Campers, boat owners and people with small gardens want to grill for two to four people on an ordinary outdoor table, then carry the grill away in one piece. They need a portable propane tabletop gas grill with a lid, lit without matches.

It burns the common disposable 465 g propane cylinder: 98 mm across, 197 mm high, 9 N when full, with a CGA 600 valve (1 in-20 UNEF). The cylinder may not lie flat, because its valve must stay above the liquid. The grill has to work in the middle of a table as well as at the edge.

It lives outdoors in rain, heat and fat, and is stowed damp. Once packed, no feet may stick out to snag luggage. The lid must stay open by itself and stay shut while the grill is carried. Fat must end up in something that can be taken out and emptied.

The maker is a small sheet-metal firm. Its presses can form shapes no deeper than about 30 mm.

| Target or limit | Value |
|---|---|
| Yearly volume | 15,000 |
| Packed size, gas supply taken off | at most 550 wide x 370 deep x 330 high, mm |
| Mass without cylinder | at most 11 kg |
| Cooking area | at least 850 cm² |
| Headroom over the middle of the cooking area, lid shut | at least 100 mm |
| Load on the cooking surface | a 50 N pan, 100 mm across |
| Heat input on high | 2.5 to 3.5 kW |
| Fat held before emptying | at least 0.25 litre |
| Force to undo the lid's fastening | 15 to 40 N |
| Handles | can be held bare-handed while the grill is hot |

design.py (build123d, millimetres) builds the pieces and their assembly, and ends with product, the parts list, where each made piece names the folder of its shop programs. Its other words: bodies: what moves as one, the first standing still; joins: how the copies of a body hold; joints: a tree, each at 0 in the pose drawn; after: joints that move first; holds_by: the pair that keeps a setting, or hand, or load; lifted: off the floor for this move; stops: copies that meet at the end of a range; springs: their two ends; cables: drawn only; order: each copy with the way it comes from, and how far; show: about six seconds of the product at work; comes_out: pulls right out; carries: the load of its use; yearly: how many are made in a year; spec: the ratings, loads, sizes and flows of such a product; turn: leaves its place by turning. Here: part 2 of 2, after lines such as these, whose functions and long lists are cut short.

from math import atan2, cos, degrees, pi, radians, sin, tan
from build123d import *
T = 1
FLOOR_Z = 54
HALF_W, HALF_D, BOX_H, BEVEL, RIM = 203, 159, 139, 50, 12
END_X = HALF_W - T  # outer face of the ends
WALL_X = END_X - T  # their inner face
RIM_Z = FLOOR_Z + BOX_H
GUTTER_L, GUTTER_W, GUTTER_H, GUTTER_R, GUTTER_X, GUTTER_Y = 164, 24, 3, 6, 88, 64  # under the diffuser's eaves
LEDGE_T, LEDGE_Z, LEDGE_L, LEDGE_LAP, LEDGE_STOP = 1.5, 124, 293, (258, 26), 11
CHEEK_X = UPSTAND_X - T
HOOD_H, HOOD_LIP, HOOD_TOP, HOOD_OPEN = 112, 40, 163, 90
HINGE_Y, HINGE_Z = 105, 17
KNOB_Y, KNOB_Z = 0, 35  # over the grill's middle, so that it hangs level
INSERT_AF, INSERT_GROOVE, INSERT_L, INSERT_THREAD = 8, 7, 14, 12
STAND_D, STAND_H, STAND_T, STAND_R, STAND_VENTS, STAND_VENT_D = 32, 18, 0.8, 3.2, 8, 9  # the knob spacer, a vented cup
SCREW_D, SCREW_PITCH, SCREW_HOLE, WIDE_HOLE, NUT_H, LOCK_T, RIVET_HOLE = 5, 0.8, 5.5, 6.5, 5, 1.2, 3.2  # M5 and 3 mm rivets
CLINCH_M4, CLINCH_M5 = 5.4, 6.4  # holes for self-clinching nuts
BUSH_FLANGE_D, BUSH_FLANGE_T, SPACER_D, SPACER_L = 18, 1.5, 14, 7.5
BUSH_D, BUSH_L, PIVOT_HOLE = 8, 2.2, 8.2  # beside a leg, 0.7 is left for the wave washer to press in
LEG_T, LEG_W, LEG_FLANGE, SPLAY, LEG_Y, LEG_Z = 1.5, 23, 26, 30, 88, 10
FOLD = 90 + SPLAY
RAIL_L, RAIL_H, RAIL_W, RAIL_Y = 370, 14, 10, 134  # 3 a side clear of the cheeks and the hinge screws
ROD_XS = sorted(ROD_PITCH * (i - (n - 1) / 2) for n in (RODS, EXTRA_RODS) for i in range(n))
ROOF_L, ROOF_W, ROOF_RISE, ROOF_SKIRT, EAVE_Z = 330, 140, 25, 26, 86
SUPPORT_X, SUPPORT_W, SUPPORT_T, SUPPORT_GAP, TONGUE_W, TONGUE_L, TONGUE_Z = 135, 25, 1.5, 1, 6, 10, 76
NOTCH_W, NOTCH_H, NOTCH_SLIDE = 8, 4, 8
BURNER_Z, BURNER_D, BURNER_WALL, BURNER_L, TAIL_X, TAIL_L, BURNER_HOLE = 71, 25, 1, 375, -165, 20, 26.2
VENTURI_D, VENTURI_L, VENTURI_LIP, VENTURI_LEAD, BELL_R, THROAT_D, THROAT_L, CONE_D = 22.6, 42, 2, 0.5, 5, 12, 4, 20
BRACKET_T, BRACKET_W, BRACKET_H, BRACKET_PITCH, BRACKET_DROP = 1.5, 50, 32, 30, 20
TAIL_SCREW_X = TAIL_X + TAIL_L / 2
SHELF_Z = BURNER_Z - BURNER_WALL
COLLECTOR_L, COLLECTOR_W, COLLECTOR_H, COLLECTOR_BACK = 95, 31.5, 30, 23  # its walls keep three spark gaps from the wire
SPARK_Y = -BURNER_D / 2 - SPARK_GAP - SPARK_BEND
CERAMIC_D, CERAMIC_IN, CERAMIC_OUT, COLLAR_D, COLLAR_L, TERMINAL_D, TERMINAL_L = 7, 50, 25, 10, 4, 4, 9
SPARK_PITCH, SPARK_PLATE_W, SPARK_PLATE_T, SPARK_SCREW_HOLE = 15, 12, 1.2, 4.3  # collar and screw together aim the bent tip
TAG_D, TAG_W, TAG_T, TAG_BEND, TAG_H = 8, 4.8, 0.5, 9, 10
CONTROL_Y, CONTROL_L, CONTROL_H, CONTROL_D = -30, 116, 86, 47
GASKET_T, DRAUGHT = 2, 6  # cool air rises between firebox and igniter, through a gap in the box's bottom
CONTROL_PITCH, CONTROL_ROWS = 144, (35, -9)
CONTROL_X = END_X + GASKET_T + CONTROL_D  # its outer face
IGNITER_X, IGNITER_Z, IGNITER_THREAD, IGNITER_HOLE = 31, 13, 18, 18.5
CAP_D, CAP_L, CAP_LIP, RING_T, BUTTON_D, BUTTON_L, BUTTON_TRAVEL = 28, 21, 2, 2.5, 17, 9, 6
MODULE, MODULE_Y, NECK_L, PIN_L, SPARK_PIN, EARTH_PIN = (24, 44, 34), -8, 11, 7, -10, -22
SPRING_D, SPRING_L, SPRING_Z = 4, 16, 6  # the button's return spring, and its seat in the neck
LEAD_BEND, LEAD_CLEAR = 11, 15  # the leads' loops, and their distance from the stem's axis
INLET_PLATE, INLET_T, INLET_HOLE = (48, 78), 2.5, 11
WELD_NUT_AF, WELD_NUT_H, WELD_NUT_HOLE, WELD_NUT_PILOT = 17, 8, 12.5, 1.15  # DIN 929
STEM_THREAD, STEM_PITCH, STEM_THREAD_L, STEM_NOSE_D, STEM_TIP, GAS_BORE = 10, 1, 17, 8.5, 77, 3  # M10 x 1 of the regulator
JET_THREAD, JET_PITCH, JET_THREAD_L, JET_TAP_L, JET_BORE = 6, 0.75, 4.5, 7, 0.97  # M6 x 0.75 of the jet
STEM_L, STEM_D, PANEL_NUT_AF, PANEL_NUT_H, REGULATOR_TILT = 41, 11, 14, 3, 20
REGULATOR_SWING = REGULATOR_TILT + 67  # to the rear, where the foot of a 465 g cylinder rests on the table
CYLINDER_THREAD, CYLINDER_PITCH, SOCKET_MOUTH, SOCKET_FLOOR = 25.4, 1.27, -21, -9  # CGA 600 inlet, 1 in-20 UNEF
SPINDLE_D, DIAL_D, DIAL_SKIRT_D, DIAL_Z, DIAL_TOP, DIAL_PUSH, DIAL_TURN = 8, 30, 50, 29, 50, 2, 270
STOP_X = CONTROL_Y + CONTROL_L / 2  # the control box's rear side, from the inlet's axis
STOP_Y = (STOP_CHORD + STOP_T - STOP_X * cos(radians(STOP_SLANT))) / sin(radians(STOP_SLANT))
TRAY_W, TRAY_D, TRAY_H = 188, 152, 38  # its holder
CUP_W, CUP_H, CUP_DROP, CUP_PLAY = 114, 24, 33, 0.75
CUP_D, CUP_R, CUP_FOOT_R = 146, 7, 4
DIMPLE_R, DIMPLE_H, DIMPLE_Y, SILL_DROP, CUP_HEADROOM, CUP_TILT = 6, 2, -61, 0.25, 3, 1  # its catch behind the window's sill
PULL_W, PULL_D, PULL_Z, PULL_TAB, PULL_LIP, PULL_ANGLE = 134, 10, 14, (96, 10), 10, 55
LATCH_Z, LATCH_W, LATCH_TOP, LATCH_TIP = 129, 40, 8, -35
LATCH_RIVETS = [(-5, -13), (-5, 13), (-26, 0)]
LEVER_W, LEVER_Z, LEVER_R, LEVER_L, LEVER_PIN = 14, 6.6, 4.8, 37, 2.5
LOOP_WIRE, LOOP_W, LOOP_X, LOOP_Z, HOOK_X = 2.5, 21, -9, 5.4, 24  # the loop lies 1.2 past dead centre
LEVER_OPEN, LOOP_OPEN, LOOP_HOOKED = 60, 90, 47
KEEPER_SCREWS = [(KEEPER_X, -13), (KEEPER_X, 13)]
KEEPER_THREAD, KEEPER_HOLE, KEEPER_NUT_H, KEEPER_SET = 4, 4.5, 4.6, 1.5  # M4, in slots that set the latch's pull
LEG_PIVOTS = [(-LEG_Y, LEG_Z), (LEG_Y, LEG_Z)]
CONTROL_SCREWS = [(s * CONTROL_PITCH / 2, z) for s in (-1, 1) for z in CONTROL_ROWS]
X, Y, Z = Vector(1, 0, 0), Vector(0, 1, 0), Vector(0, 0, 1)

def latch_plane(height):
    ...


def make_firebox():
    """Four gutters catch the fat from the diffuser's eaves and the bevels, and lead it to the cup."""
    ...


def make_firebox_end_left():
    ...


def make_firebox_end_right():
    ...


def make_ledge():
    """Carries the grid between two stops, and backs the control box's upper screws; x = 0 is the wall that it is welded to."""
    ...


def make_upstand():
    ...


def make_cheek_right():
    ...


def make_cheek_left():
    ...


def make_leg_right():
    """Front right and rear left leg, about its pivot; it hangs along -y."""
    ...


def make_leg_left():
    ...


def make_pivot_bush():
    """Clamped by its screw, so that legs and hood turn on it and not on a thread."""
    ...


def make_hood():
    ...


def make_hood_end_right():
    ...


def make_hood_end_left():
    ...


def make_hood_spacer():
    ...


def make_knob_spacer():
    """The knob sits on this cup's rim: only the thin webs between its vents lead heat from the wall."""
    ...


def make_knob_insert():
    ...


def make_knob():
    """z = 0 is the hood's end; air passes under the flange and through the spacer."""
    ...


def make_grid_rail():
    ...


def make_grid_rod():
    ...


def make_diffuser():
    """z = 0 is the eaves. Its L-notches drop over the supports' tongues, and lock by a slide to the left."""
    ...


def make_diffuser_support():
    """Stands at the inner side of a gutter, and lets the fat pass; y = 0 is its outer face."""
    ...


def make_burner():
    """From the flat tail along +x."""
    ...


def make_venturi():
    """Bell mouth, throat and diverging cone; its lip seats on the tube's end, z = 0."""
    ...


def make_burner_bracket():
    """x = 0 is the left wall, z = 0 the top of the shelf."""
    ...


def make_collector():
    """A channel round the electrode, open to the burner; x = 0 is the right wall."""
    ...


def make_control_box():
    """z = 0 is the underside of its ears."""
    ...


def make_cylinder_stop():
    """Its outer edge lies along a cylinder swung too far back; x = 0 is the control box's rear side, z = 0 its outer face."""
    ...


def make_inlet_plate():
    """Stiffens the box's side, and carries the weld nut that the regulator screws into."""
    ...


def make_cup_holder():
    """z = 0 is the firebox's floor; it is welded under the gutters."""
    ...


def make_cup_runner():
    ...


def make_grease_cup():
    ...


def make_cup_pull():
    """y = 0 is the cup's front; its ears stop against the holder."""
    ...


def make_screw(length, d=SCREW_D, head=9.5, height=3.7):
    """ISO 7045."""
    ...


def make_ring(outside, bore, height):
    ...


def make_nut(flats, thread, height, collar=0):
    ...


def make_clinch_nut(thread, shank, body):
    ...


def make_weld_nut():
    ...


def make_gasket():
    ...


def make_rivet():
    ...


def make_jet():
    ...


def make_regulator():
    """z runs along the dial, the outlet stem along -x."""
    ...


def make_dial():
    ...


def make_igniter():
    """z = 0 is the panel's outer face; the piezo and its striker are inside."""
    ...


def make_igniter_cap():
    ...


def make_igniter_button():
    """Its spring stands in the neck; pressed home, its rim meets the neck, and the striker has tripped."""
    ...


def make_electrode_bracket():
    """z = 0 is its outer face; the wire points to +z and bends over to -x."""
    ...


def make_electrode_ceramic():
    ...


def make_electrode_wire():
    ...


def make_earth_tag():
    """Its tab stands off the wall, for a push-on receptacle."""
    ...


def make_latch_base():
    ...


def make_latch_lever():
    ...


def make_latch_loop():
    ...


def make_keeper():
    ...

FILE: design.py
# ---------------------------------------------------------------- places
SIDES = [Rot(0, 0, 0), Rot(0, 0, 180)]  # right, left
FLIP = Rot(180, 0, 0)
BOX = Pos(0, 0, FLOOR_Z)
RIGHT, LEFT = [BOX * side * Plane.YZ.offset(END_X).location for side in SIDES]
UPSTAND = Pos(0, HALF_D, RIM_Z)

HINGE = Pos(0, HINGE_Y, RIM_Z + HINGE_Z)
HOOD = HINGE * Rot(-HOOD_OPEN, 0, 0) * Pos(0, -HINGE_Y, -HINGE_Z)
HINGES = [HINGE * side * Plane.YZ.offset(CHEEK_X).location for side in SIDES]
KNOBS = [HOOD * Pos(0, KNOB_Y, KNOB_Z) * side * Plane.YZ.offset(END_X).location for side in SIDES]
LEGS = [end * Pos(y, z, T) for y, z in LEG_PIVOTS for end in (RIGHT, LEFT)]  # front right, rear left, rear right, front left
LATCH, KEEPER = BOX * latch_plane(LATCH_Z).location, HOOD * latch_plane(LATCH_Z - BOX_H).location
CONTROL = RIGHT * Pos(CONTROL_Y, BURNER_Z, GASKET_T)
IGNITER = CONTROL * Plane((-CONTROL_L / 2, IGNITER_Z, IGNITER_X), x_dir=Z, z_dir=-X).location
INLET = RIGHT * Pos(0, BURNER_Z, GASKET_T + CONTROL_D)
STOP = INLET * Pos(STOP_X, STOP_Y, 0)
REGULATOR = BOX * Pos(CONTROL_X + PANEL_NUT_H + STEM_PITCH + STEM_L, 0, BURNER_Z) * Rot(-REGULATOR_TILT, 0, 0)  # one turn short of its shoulder
JET = REGULATOR * Plane((-STEM_TIP, 0, 0), x_dir=Y, z_dir=-X).location
SPARK = BOX * Plane((END_X + SPARK_PLATE_T, SPARK_Y, BURNER_Z), x_dir=-Y, z_dir=-X).location
TAG = RIGHT * Pos(SPARK_Y - SPARK_PITCH, BURNER_Z, SPARK_PLATE_T)
BRACKET_SCREWS = [LEFT * Pos(s * BRACKET_PITCH / 2, SHELF_Z - BRACKET_DROP) for s in (-1, 1)]
TAIL = BOX * Pos(TAIL_SCREW_X, 0, SHELF_Z)
GRID = BOX * Pos(0, 0, LEDGE_Z + RAIL_H / 2)
CUP = BOX * Pos(0, (CUP_D - TRAY_D) / 2, -CUP_DROP)

if __name__ == "__main__":
    leg_right, leg_left, ledge, bush, spacer = make_leg_right(), make_leg_left(), make_ledge(), make_pivot_bush(), make_hood_spacer()
    knob, insert, stand, rail, rod = make_knob(), make_knob_insert(), make_knob_spacer(), make_grid_rail(), make_grid_rod()
    support, runner, gasket, rivet = make_diffuser_support(), make_cup_runner(), make_gasket(), make_rivet()
    screw, hinge_screw, knob_screw, small_screw = make_screw(12), make_screw(16), make_screw(30), make_screw(8, KEEPER_THREAD, 8, 3.1)
    hinge_nut = make_clinch_nut(SCREW_D, CLINCH_M5, 8.7)
    nut, keeper_nut = make_nut(8, SCREW_D, NUT_H, 11.8), make_nut(7, KEEPER_THREAD, KEEPER_NUT_H, 10)
    wave, lock = make_ring(16, 8.4, 0.5), make_ring(9.2, 5.1, LOCK_T)
    assembly = Compound(children=[
        BOX * make_firebox(),  # Firebox-1
        RIGHT * make_firebox_end_right(),  # Firebox end right-1
        LEFT * make_firebox_end_left(),  # Firebox end left-1
        *[BOX * side * Pos(WALL_X, 0, LEDGE_Z) * ledge for side in SIDES],  # Ledge
        UPSTAND * make_upstand(),  # Upstand-1
        UPSTAND * Plane.YZ.offset(CHEEK_X).location * make_cheek_right(),  # Cheek right-1
        UPSTAND * Plane.YZ.offset(-CHEEK_X).location * make_cheek_left(),  # Cheek left-1
        *[BOX * side * Pos(s * SUPPORT_X, ROOF_W / 2 - T - SUPPORT_GAP, T - GUTTER_H) * support for side in SIDES for s in (-1, 1)],  # Diffuser support
        BOX * Pos(WALL_X, SPARK_Y, BURNER_Z) * make_collector(),  # Collector-1
        *[BOX * side * Pos(CUP_W / 2 + CUP_PLAY, 0, 0) * runner for side in SIDES],  # Cup runner
        BOX * make_cup_holder(),  # Cup holder-1
        CUP * make_grease_cup(),  # Grease cup-1
        CUP * Pos(0, -CUP_D / 2, PULL_Z) * make_cup_pull(),  # Cup pull-1
        *[at * Rot(0, 0, -SPLAY) * leg_right for at in LEGS[:2]],  # Leg right
        *[at * Rot(0, 0, SPLAY) * leg_left for at in LEGS[2:]],  # Leg left
        *[at * Pos(0, 0, LEG_T) * wave for at in LEGS],  # Wave washer
        *[at * Pos(0, 0, BUSH_L) * bush for at in LEGS],  # Pivot bush
        *[at * Pos(0, 0, BUSH_L + BUSH_FLANGE_T) * screw for at in LEGS],  # Leg screw
        *[at * Pos(0, 0, -2 * T) * FLIP * nut for at in LEGS],  # Flange nut
        HOOD * make_hood(),  # Hood-1
        HOOD * Plane.YZ.offset(END_X).location * make_hood_end_right(),  # Hood end right-1
        HOOD * Plane.YZ.offset(-END_X).location * make_hood_end_left(),  # Hood end left-1
        *[at * spacer for at in HINGES],  # Hood spacer
        *[at * Pos(0, 0, SPACER_L + BUSH_L) * bush for at in HINGES],  # Pivot bush
        *[at * Pos(0, 0, SPACER_L + BUSH_L + BUSH_FLANGE_T) * hinge_screw for at in HINGES],  # Hinge screw
        *[at * Pos(0, 0, -T) * FLIP * hinge_nut for at in HINGES],  # Hinge nut
        *[at * stand for at in KNOBS],  # Knob spacer
        *[at * knob for at in KNOBS],  # Knob
        *[at * insert for at in KNOBS],  # Knob insert
        *[at * Pos(0, 0, -T) * FLIP * lock for at in KNOBS],  # Spring washer
        *[at * Pos(0, 0, -T - LOCK_T) * FLIP * knob_screw for at in KNOBS],  # Knob screw
        LATCH * make_latch_base(),  # Latch base-1
        LATCH * make_latch_lever(),  # Latch lever-1
        LATCH * make_latch_loop(),  # Latch loop-1
        KEEPER * make_keeper(),  # Latch keeper-1
        *[LATCH * Pos(x, y, T) * rivet for x, y in LATCH_RIVETS],  # Rivet
        *[KEEPER * Pos(x, y, T) * small_screw for x, y in KEEPER_SCREWS],  # Keeper screw
        *[KEEPER * Pos(x, y, -T) * FLIP * keeper_nut for x, y in KEEPER_SCREWS],  # Keeper nut
        BOX * Pos(-WALL_X, 0, SHELF_Z) * make_burner_bracket(),  # Burner bracket-1
        *[at * screw for at in BRACKET_SCREWS],  # Screw
        *[at * Pos(0, 0, -T - BRACKET_T) * FLIP * nut for at in BRACKET_SCREWS],  # Flange nut
        BOX * Pos(TAIL_X, 0, BURNER_Z) * make_burner(),  # Burner-1
        BOX * Pos(TAIL_X + BURNER_L, 0, BURNER_Z) * Rot(0, 90, 0) * make_venturi(),  # Venturi-1
        TAIL * Pos(0, 0, 2 * BURNER_WALL) * screw,  # Screw-3
        TAIL * Pos(0, 0, -BRACKET_T) * FLIP * nut,  # Flange nut-7
        SPARK * make_electrode_bracket(),  # Electrode bracket-1
        SPARK * make_electrode_ceramic(),  # Electrode ceramic-1
        SPARK * make_electrode_wire(),  # Electrode wire-1
        TAG * make_earth_tag(),  # Earth tag-1
        TAG * Pos(0, 0, TAG_T) * small_screw,  # Electrode screw-1
        TAG * Pos(0, 0, -SPARK_PLATE_T - 2 * T) * FLIP * make_clinch_nut(KEEPER_THREAD, CLINCH_M4, 7.9),  # Electrode nut-1
        CONTROL * make_control_box(),  # Control box-1
        *[CONTROL * Pos(s * CONTROL_PITCH / 2, 0, -GASKET_T) * gasket for s in (-1, 1)],  # Gasket

        *[CONTROL * Pos(y, z, T) * screw for y, z in CONTROL_SCREWS],  # Screw
        *[CONTROL * Pos(y, z, -GASKET_T - T - (LEDGE_T if z > 0 else 0)) * FLIP * nut for y, z in CONTROL_SCREWS],  # Flange nut
        IGNITER * make_igniter(),  # Igniter module-1
        IGNITER * make_ring(CAP_D - 2, IGNITER_THREAD, RING_T),  # Igniter ring nut-1
        IGNITER * make_igniter_cap(),  # Igniter cap-1
        IGNITER * make_igniter_button(),  # Igniter button-1
        IGNITER * Pos(0, 0, SPRING_Z) * make_ring(SPRING_D, SPRING_D - 1, SPRING_L),  # Igniter spring-1
        STOP * make_cylinder_stop(),  # Cylinder stop-1
        INLET * Pos(0, 0, -T) * FLIP * make_inlet_plate(),  # Inlet plate-1
        INLET * Pos(0, 0, -T - INLET_T) * FLIP * make_weld_nut(),  # Weld nut-1
        INLET * make_nut(PANEL_NUT_AF, STEM_THREAD, PANEL_NUT_H),  # Panel nut-1
        JET * make_jet(),  # Gas jet-1
        REGULATOR * make_regulator(),  # Regulator-1
        REGULATOR * make_dial(),  # Regulator dial-1
        BOX * Pos(0, 0, EAVE_Z) * make_diffuser(),  # Diffuser-1
        *[GRID * side * Pos(0, RAIL_Y, 0) * rail for side in SIDES],  # Grid rail
        *[GRID * Pos(x, 0, 0) * Rot(90, 0, 0) * rod for x in ROD_XS],  # Grid rod
    ])


def made(name, material="stainless steel 304", finish="stainless steel", **more):
    return {name: {"folder": name.lower().replace(" ", "_"), "material": material, "finish": finish, **more}}


def bought(name, what, material="stainless steel 304", finish="stainless steel", **more):
    return {name: {"bought": what, "material": material, "finish": finish, **more}}


def thread(male, d, pitch, start, end, axis=Z):
    return {"male": male, "d": d, "pitch": pitch, "from": list(axis * start), "to": list(axis * end)}


def copies(name, *numbers):
    return [f"{name}-{n}" for n in numbers]


def point(place, *at):
    return list((place * Pos(*at)).position)


def way(place, direction=Z):
    return list((place * Pos(direction)).position - place.position)


def put(names, direction, travel=30):
    return {"put": names, "from": list(direction), "travel": travel}

def lead_loop(pin, s):
    """From a pin of the igniter, above (1) or below (-1) the stem: slack to plug the lead in before the control box goes on."""
    x, y, z = point(IGNITER, 0, pin, -T - MODULE[2] - PIN_L)
    r, near = LEAD_BEND, FLOOR_Z + BURNER_Z + s * LEAD_CLEAR
    far = near + 2 * s * r
    route = [((y, z), Y), ((y + r, z + s * r), s * Z), ((y + 3 * r, far), Y), ((r, far), Y),
             ((2 * r, near + s * r), -s * Z), ((r, near), -Y), ((-r, near), -Y)]
    return [["firebox", [x, *at], list(direction)] for at, direction in route]


SHEET = ["Firebox", "Firebox end right", "Firebox end left", "Ledge", "Upstand", "Cheek right", "Cheek left", "Diffuser support",
         "Collector", "Cup runner", "Cup holder", "Grease cup", "Cup pull", "Leg right", "Leg left", "Hood", "Hood end right",
         "Hood end left", "Knob spacer", "Burner bracket", "Control box", "Cylinder stop", "Inlet plate", "Diffuser", "Grid rail"]
TOGGLE = "toggle latch 62 x 40, wire bail, stainless, 300 N"
ELECTRODE = "bracket spark electrode, ceramic 7 x 75, M4 screw"
MODULE_UNIT = "piezo igniter, push button, rated 150 C, one outlet and earth pin, M18x1.5"
REGULATOR_UNIT = "propane regulator with push-and-turn gas valve, CGA 600 inlet, 27.4 mbar, 3.5 kW"
LEG_NAMES = {"front right leg": "Leg right-1", "rear left leg": "Leg right-2", "rear right leg": "Leg left-1", "front left leg": "Leg left-2"}
GRID_RODS = copies("Grid rod", *range(1, len(ROD_XS) + 1))
BURNER_TILT = 13  # its mouth goes in first, and its tail is then lowered

product = {
    "name": "Portable propane tabletop gas grill",
    "yearly": 15000,
    "pieces": {
        **{name: made(name)[name] for name in SHEET + ["Burner", "Venturi", "Grid rod", "Hood spacer"]},
        **made("Pivot bush", "brass C260", "nickel"),
        **made("Knob", "bakelite", "black plastic"),
        **bought("Gasket", "rigid mica board 2 mm, 700 C, cut to size 24 x 76", "mica", "grey mica", grams=7.5),
        **bought("Screw", "ISO7045 M5x12"),
        **bought("Hinge screw", "ISO7045 M5x16"),
        **bought("Knob screw", "ISO7045 M5x30"),
        **bought("Electrode screw", "ISO7045 M4x8"),
        **bought("Hinge nut", "CLINCH M5", "stainless steel 420"),
        **bought("Electrode nut", "CLINCH M4", "stainless steel 420"),
        **bought("Leg screw", "ISO7045 M5x12"),
        **bought("Keeper screw", "ISO7045 M4x8"),
        **bought("Wave washer", "DIN137 M8", "stainless spring steel 301"),
        **bought("Spring washer", "spring lock washer M5, DIN 127 B, 5.1 x 9.2 x 1.2", "stainless spring steel 301", grams=0.4),
        **bought("Rivet", "RIVET 3x2"),
        **bought("Flange nut", "serrated flange nut M5, A2 stainless, DIN 6923", grams=1.8, threads=[thread(False, SCREW_D, SCREW_PITCH, 0, NUT_H)]),
        **bought("Keeper nut", "serrated flange nut M4, A2 stainless", grams=1.3, threads=[thread(False, KEEPER_THREAD, 0.7, 0, KEEPER_NUT_H)]),
        **bought("Knob insert", "moulded-in blind hexagon insert M5 x 14", "brass", "brass", grams=5,
                 threads=[thread(False, SCREW_D, SCREW_PITCH, STAND_H, STAND_H + INSERT_THREAD)]),
        **bought("Panel nut", "thin panel nut M10x1, hexagon 14, 3 thick, brass", "brass", "brass", grams=2.3,
                 threads=[thread(False, STEM_THREAD, STEM_PITCH, 0, PANEL_NUT_H)]),
        **bought("Weld nut", "hexagon weld nut M10x1, A2 stainless, DIN 929", grams=11,
                 threads=[thread(False, STEM_THREAD, STEM_PITCH, -WELD_NUT_PILOT, WELD_NUT_H)]),
        **bought("Gas jet", "gas jet M6x0.75, 0.97 mm", "brass", "brass", grams=1.6, threads=[thread(True, JET_THREAD, JET_PITCH, -JET_THREAD_L, 0)]),
        **bought("Regulator", REGULATOR_UNIT, "zinc", "zinc", grams=205, threads=[  # its stem and socket are brass
            thread(True, STEM_THREAD, STEM_PITCH, STEM_L, STEM_L + STEM_THREAD_L, -X),
            thread(False, JET_THREAD, JET_PITCH, STEM_TIP, STEM_TIP - JET_TAP_L, -X),
            thread(False, CYLINDER_THREAD, CYLINDER_PITCH, SOCKET_MOUTH, SOCKET_FLOOR)]),
        **bought("Regulator dial", REGULATOR_UNIT, "PA6-GF30", "black plastic", grams=20),
        **bought("Igniter module", MODULE_UNIT, "bakelite", "black plastic", grams=35, threads=[thread(True, IGNITER_THREAD, 1.5, -T, NECK_L)]),
        **bought("Igniter ring nut", MODULE_UNIT, "bakelite", "black plastic", grams=1, threads=[thread(False, IGNITER_THREAD, 1.5, 0, RING_T)]),
        **bought("Igniter cap", MODULE_UNIT, "bakelite", "black plastic", grams=6, threads=[thread(False, IGNITER_THREAD, 1.5, RING_T, NECK_L)]),
        **bought("Igniter button", MODULE_UNIT, "bakelite", "black plastic", grams=3),
        # the spring comes with the igniter, and isn't bought apart
        **bought("Igniter spring", "compression spring 0.5 x 4 x 20, free length 20, stainless", "stainless spring steel 301", grams=0.2),
        **bought("Electrode bracket", ELECTRODE, grams=2.7),
        **bought("Electrode ceramic", ELECTRODE, "alumina ceramic", "white glazed ceramic", grams=9.9),
        **bought("Electrode wire", ELECTRODE, "heat-resisting steel FeCrAl", grams=4.1),
        **bought("Earth tag", "earth tag M4 with 4.8 mm tab, bent up 90 deg, stainless", grams=0.4),
        **bought("Latch base", TOGGLE, grams=12),
        **bought("Latch lever", TOGGLE, grams=7),
        **bought("Latch loop", TOGGLE, grams=3.5),
        **bought("Latch keeper", "catch plate for toggle latch 62, 40 wide, stainless, 400 N", grams=5),
    },
    "bodies": {
        "firebox": ["Firebox-1"],
        "hood": ["Hood-1", "Hood end right-1", "Hood end left-1", "Latch keeper-1",
                 *[f"{name}-{n}" for name in ("Keeper screw", "Keeper nut", "Knob", "Knob insert", "Knob spacer", "Spring washer", "Knob screw") for n in (1, 2)]],
        **{name: [leg] for name, leg in LEG_NAMES.items()},
        "cup": ["Grease cup-1", "Cup pull-1"],
        "regulator": ["Regulator-1", "Gas jet-1"], "lock nut": ["Panel nut-1"],
        "lever": ["Latch lever-1"], "loop": ["Latch loop-1"], "dial": ["Regulator dial-1"], "button": ["Igniter button-1"],
    },
    "joins": [
        # spot welded along the laps, and TIG welded tight round the plugs in the floor's corners
        ["Firebox-1", "Firebox end right-1", "weld"], ["Firebox-1", "Firebox end left-1", "weld"],
        # spot and projection welds
        *[["Firebox-1", name, "weld"] for name in ("Upstand-1", "Cup holder-1", *copies("Cup runner", 1, 2), *copies("Diffuser support", 1, 2, 3, 4))],
        ["Weld nut-1", "Inlet plate-1", "weld"],
        ["Ledge-1", "Firebox end right-1", "weld"], ["Ledge-2", "Firebox end left-1", "weld"], ["Collector-1", "Firebox end right-1", "weld"],
        ["Cheek right-1", "Upstand-1", "weld"], ["Cheek left-1", "Upstand-1", "weld"],
        ["Hood end right-1", "Hood-1", "weld"], ["Hood end left-1", "Hood-1", "weld"], ["Cup pull-1", "Grease cup-1", "weld"],
        ["Knob spacer-1", "Hood end right-1", "weld"], ["Knob spacer-2", "Hood end left-1", "weld"], ["Inlet plate-1", "Control box-1", "weld"],
        ["Cylinder stop-1", "Control box-1", "weld"],
        # TIG welds
        ["Venturi-1", "Burner-1", "weld"],
        ["Cheek right-1", "Firebox end right-1", "weld"], ["Cheek left-1", "Firebox end left-1", "weld"],
        *[[rod, rail, "weld"] for rod in GRID_RODS for rail in copies("Grid rail", 1, 2)],
        # the electrode comes with its wire set in high-temperature ceramic cement, and its bracket crimped on
        ["Electrode wire-1", "Electrode ceramic-1", "glue"], ["Electrode bracket-1", "Electrode ceramic-1", "crimp"],
        # clinched, moulded in, or laid in by the user
        ["Hinge nut-1", "Cheek right-1", "press"], ["Hinge nut-2", "Cheek left-1", "press"], ["Electrode nut-1", "Collector-1", "press"],
        *[[f"Knob-{n}", f"Knob insert-{n}", "overmould"] for n in (1, 2)],
        *[[rail, ledge, "rests"] for rail in copies("Grid rail", 1, 2) for ledge in copies("Ledge", 1, 2)],
        *[["Diffuser-1", support, "rests"] for support in copies("Diffuser support", 1, 2, 3, 4)],
    ],
    "joints": [
        {"name": "hood", "type": "hinge", "on": "firebox", "moves": "hood", "at": point(HINGE, 0, 0, 0), "axis": [1, 0, 0],
         "range": [0, HOOD_OPEN], "after": {"loop": LOOP_OPEN, "lever": LEVER_OPEN}},  # from open, where its weight keeps it, to shut
        *[{"name": name, "type": "hinge", "on": "firebox", "moves": name, "at": point(at, 0, 0, 0), "axis": [1 if at.position.Y < 0 else -1, 0, 0],
           "range": [0, FOLD], "lifted": True, "holds_by": [f"Wave washer-{n}", leg]}
          for n, (at, (name, leg)) in enumerate(zip(LEGS, LEG_NAMES.items()), 1)],
        {"name": "cup", "type": "turn-slide", "on": "firebox", "moves": "cup", "at": point(CUP, 0, CUP_D / 2 - CUP_FOOT_R, PULL_Z), "axis": [0, -1, 0],
         "about": [-1, 0, 0], "range": {"slide": [0, CUP_D], "turn": [0, CUP_TILT]}, "after": {"cup.turn": CUP_TILT}, "comes_out": True},
        # the regulator turns in its thread to any slant, and its nut then locks it against the control box
        {"name": "regulator", "type": "screw", "on": "firebox", "moves": "regulator", "at": point(INLET, 0, 0, 0), "axis": [1, 0, 0],
         "pitch": STEM_PITCH, "range": [0, 360 * (STEM_TIP - STEM_L) / STEM_PITCH], "comes_out": True,
         "holds_by": ["Panel nut-1", "Control box-1"]},
        {"name": "lock nut", "type": "screw", "on": "regulator", "moves": "lock nut", "at": point(INLET, 0, 0, 0), "axis": [1, 0, 0],
         "pitch": STEM_PITCH, "range": [-REGULATOR_SWING, 360], "after": {"regulator": REGULATOR_SWING}},
        {"name": "lever", "type": "hinge", "on": "firebox", "moves": "lever", "at": point(LATCH, 0, 0, LEVER_Z), "axis": way(LATCH, Y),
         "range": [0, 100], "after": {"loop": 110}, "holds_by": "hand"},
        {"name": "loop", "type": "hinge", "on": "lever", "moves": "loop", "at": point(LATCH, LOOP_X, 0, LOOP_Z), "axis": way(LATCH, -Y),
         "range": [0, 130], "holds_by": "hand"},
        # the unit's own lugs stop the dial, and its spring lifts it into a notch at off only
        {"name": "dial", "type": "turn-slide", "on": "regulator", "moves": "dial", "at": point(REGULATOR, 0, 0, 0), "axis": way(REGULATOR),
         "range": {"slide": [-DIAL_PUSH, 0], "turn": [0, DIAL_TURN]}, "holds_by": ["Regulator dial-1", "Regulator-1"]},
        {"name": "button", "type": "slide", "on": "firebox", "moves": "button", "at": point(IGNITER, 0, 0, CAP_L), "axis": way(IGNITER, -Z),
         "range": [0, BUTTON_TRAVEL]},
    ],
    "stops": [
        {"joint": "hood", "at": 0, "between": ["Hood end right-1", "Firebox end right-1"]},
        {"joint": "hood", "at": HOOD_OPEN, "between": ["Hood-1", "Firebox-1"]},
        *[{"joint": name, "at": at, "between": [leg, "Firebox-1"]} for name, leg in LEG_NAMES.items() for at in (0, FOLD)],
        {"joint": "cup.slide", "at": 0, "between": ["Cup pull-1", "Cup holder-1"]},
        {"joint": "lock nut", "at": 360, "between": ["Panel nut-1", "Regulator-1"]},
        {"joint": "lever", "at": 0, "between": ["Latch lever-1", "Latch base-1"]},
        {"joint": "button", "at": 0, "between": ["Igniter button-1", "Igniter cap-1"]},
        {"joint": "button", "at": BUTTON_TRAVEL, "between": ["Igniter button-1", "Igniter module-1"]},
    ],
    "springs": [{"copy": "Igniter spring-1", "from": ["firebox", point(IGNITER, 0, 0, SPRING_Z)],
                 "to": ["button", point(IGNITER, 0, 0, SPRING_Z + SPRING_L)]}],
    "cables": [
        {"d": 3, "finish": "white silicone", "through": [*lead_loop(SPARK_PIN, 1),
                                                         ["firebox", point(SPARK, 0, TERMINAL_D / 2, -CERAMIC_OUT - TERMINAL_L / 2), way(SPARK, -Y)]]},  # angled socket
        {"d": 2, "finish": "black silicone", "through": [*lead_loop(EARTH_PIN, -1),
                                                         ["firebox", point(TAG, 0, TAG_T / 2 - TAG_BEND, TAG_H), way(TAG, -Z)]]},
    ],
    "order": [
        {"group": "collector", "steps": [{"put": ["Collector-1"]}, put(["Electrode nut-1"], -X, COLLECTOR_L)]},
        {"group": "cheek right", "steps": [{"put": ["Cheek right-1"]}, put(["Hinge nut-1"], -X)]},
        {"group": "cheek left", "steps": [{"put": ["Cheek left-1"]}, put(["Hinge nut-2"], X)]},
        {"group": "inlet", "steps": [{"put": ["Inlet plate-1"]}, put(["Weld nut-1"], -X)]},
        {"group": "regulator", "steps": [{"put": ["Regulator-1", "Regulator dial-1"]}, put(["Panel nut-1"], -X, 40), put(["Gas jet-1"], -X)]},
        {"group": "right end", "steps": [{"put": ["Firebox end right-1"]}, put(["Ledge-1"], -X), put(["@collector"], -X)]},
        {"group": "left end", "steps": [{"put": ["Firebox end left-1"]}, put(["Ledge-2"], X)]},
        {"group": "upstand", "steps": [{"put": ["Upstand-1"]}, put(["@cheek right"], -Y, 70), put(["@cheek left"], -Y, 70)]},
        {"group": "burner", "steps": [{"put": ["Burner-1"]}, put(["Venturi-1"], X, VENTURI_L)]},
        {"group": "knob right", "steps": [{"put": ["Knob insert-1"]}, put(["Knob-1"], X)]},
        {"group": "knob left", "steps": [{"put": ["Knob insert-2"]}, put(["Knob-2"], -X)]},
        {"group": "hood", "steps": [
            {"put": ["Hood-1"]}, put(["Hood end right-1", "Hood end left-1"], -Y, HOOD_H + 5), put(["Knob spacer-1"], X), put(["Knob spacer-2"], -X),
            put(["Latch keeper-1"], Z), put(copies("Keeper screw", 1, 2), Z), put(copies("Keeper nut", 1, 2), -Z),
            # the knob screws take 1 N m: the spacer's floor is their spring
            put(["@knob right"], X), put(["Spring washer-1"], -X), put(["Knob screw-1"], -X, 35),
            put(["@knob left"], -X), put(["Spring washer-2"], X), put(["Knob screw-2"], X, 35)]},
        {"group": "control box", "steps": [
            {"put": ["Control box-1"]}, put(["Cylinder stop-1"], Y), put(["@inlet"], -X, 55),
            {"put": ["Igniter module-1"], "path": [[0, 14, 0], [-55, 0, 0]]}, put(["Igniter ring nut-1"], -Y)]},
        {"group": "grid", "steps": [{"put": ["Grid rail-1"]}, put(GRID_RODS, -Y), put(["Grid rail-2"], -Y)]},
        {"group": "cup", "steps": [{"put": ["Grease cup-1"]}, put(["Cup pull-1"], -Y)]},
        {"put": ["Firebox-1"]},
        put(copies("Diffuser support", 1, 2, 3, 4), Z, BOX_H), put(copies("Cup runner", 1, 2), -Z), put(["Cup holder-1"], -Z, TRAY_H),
        put(["@right end"], Z, BOX_H), put(["@left end"], Z, BOX_H), put(["@upstand"], Z),
        put(["Latch base-1", "Latch lever-1", "Latch loop-1"], -Y), put(copies("Rivet", 1, 2, 3), Y),
        *[step for out, legs, ns in ((X, ["Leg right-1", "Leg left-1"], (1, 3)), (-X, ["Leg right-2", "Leg left-2"], (2, 4)))
          for step in (put(legs, out), *[put(copies(name, *ns), out) for name in ("Wave washer", "Pivot bush", "Leg screw")],
                       put(copies("Flange nut", *ns), -out))],
        {"put": ["Burner bracket-1"], "path": [[30, 0, 0], [0, 0, BOX_H]]}, put(copies("Screw", 1, 2), -X), put(copies("Flange nut", 5, 6), X, 60),
        {"put": ["@burner"], "turn": {"at": point(RIGHT, 0, BURNER_Z - BURNER_D / 2, 0), "axis": [0, 1, 0], "angle": BURNER_TILT},
         "path": [[-16 * cos(radians(BURNER_TILT)), 0, 16 * sin(radians(BURNER_TILT))], [-30, 0, 20], [0, 0, BOX_H]]},
        put(["Screw-3"], Z, BOX_H), {"put": ["Flange nut-7"], "path": [[0, 0, -12], [0, -45, 0], [0, 0, BOX_H]]},
        {"put": ["Electrode bracket-1", "Electrode ceramic-1", "Electrode wire-1"], "path": [[CERAMIC_IN, 0, 0], [0, -2.5, 0], [20, 0, 0]]},
        put(["Earth tag-1"], X, 40), put(["Electrode screw-1"], X, 40),
        put(copies("Gasket", 1, 2), X), put(["@control box"], X, 50), put(copies("Screw", 4, 5, 6, 7), X),
        put(copies("Flange nut", 8, 9, 10, 11), -X),
        put(["@hood"], Z, HOOD_H), put(copies("Hood spacer", 1, 2), -Y),
        put(["Pivot bush-5"], X), put(["Hinge screw-1"], X), put(["Pivot bush-6"], -X), put(["Hinge screw-2"], -X),
        # with the hood shut, the pivots are tightened, and then the keeper is set up its slots until the latch pulls about 200 N
        {"put": ["Diffuser-1"], "path": [[NOTCH_SLIDE, 0, 0], [0, 0, BOX_H]]},
        {"put": ["@grid"], "path": [[0, 0, 40], [0, -70, 0], [0, 0, 60]]},
        {"put": ["@cup"], "path": [[0, 0, DIMPLE_H], [0, -CUP_D - 5, 0]]},
        put(["Igniter spring-1"], -Y), put(["Igniter cap-1", "Igniter button-1"], -Y),
        put(["@regulator"], X, 40),
    ],
    "show": [
        {"move": {"regulator": REGULATOR_SWING}, "seconds": 0.4},
        {"move": {"lock nut": -REGULATOR_SWING, "dial.slide": -DIAL_PUSH}, "seconds": 0.2},
        {"move": {"dial.turn": DIAL_TURN}, "seconds": 0.7},
        {"move": {"button": BUTTON_TRAVEL}, "seconds": 0.2},
        {"move": {"button": 0, "lever": LEVER_OPEN, "loop": LOOP_OPEN}, "seconds": 0.4},
        {"move": {"hood": HOOD_OPEN}, "seconds": 0.9},
        {"move": {"loop": LOOP_HOOKED}, "seconds": 0.2},
        {"move": {"lever": 0, "loop": 0, "cup.turn": CUP_TILT}, "seconds": 0.4},
        {"move": {"cup.slide": 90, "dial.turn": 0}, "seconds": 0.6},
        {"move": {"cup.slide": 0, "dial.slide": 0}, "seconds": 0.5},
        {"move": {"lever": LEVER_OPEN, "loop": LOOP_HOOKED, "cup.turn": 0}, "seconds": 0.3},
        {"move": {"loop": LOOP_OPEN}, "seconds": 0.2},
        {"move": {"hood": 0}, "seconds": 0.9},
        {"move": {"lever": 0, "loop": 0}, "seconds": 0.3},
    ],
    "carries": [{"on": GRID_RODS[8:19], "newtons": 50}],

    "spec": {
        "size": [570, None, None], "use": "outdoor", "hot": {"Burner-1": 450},
        "loads": [{"on": "Regulator-1", "newtons": 9, "way": [0, 0, -1], "at": point(REGULATOR, 0, 0, -120)}],  # a full cylinder, hung beyond the table's edge
        # the pressure is the jet's; the cylinder's 7.5 bar ends inside the bought regulator
        "flows": [{"of": "propane", "bar": 0.0274, "in": point(REGULATOR, 0, 0, -12), "out": point(JET, 0, 0, 0), "bore": JET_BORE,
                   "open": {"dial.turn": DIAL_TURN, "dial.slide": -DIAL_PUSH}, "shut": {"dial.turn": 0, "dial.slide": 0}}],
    },
}
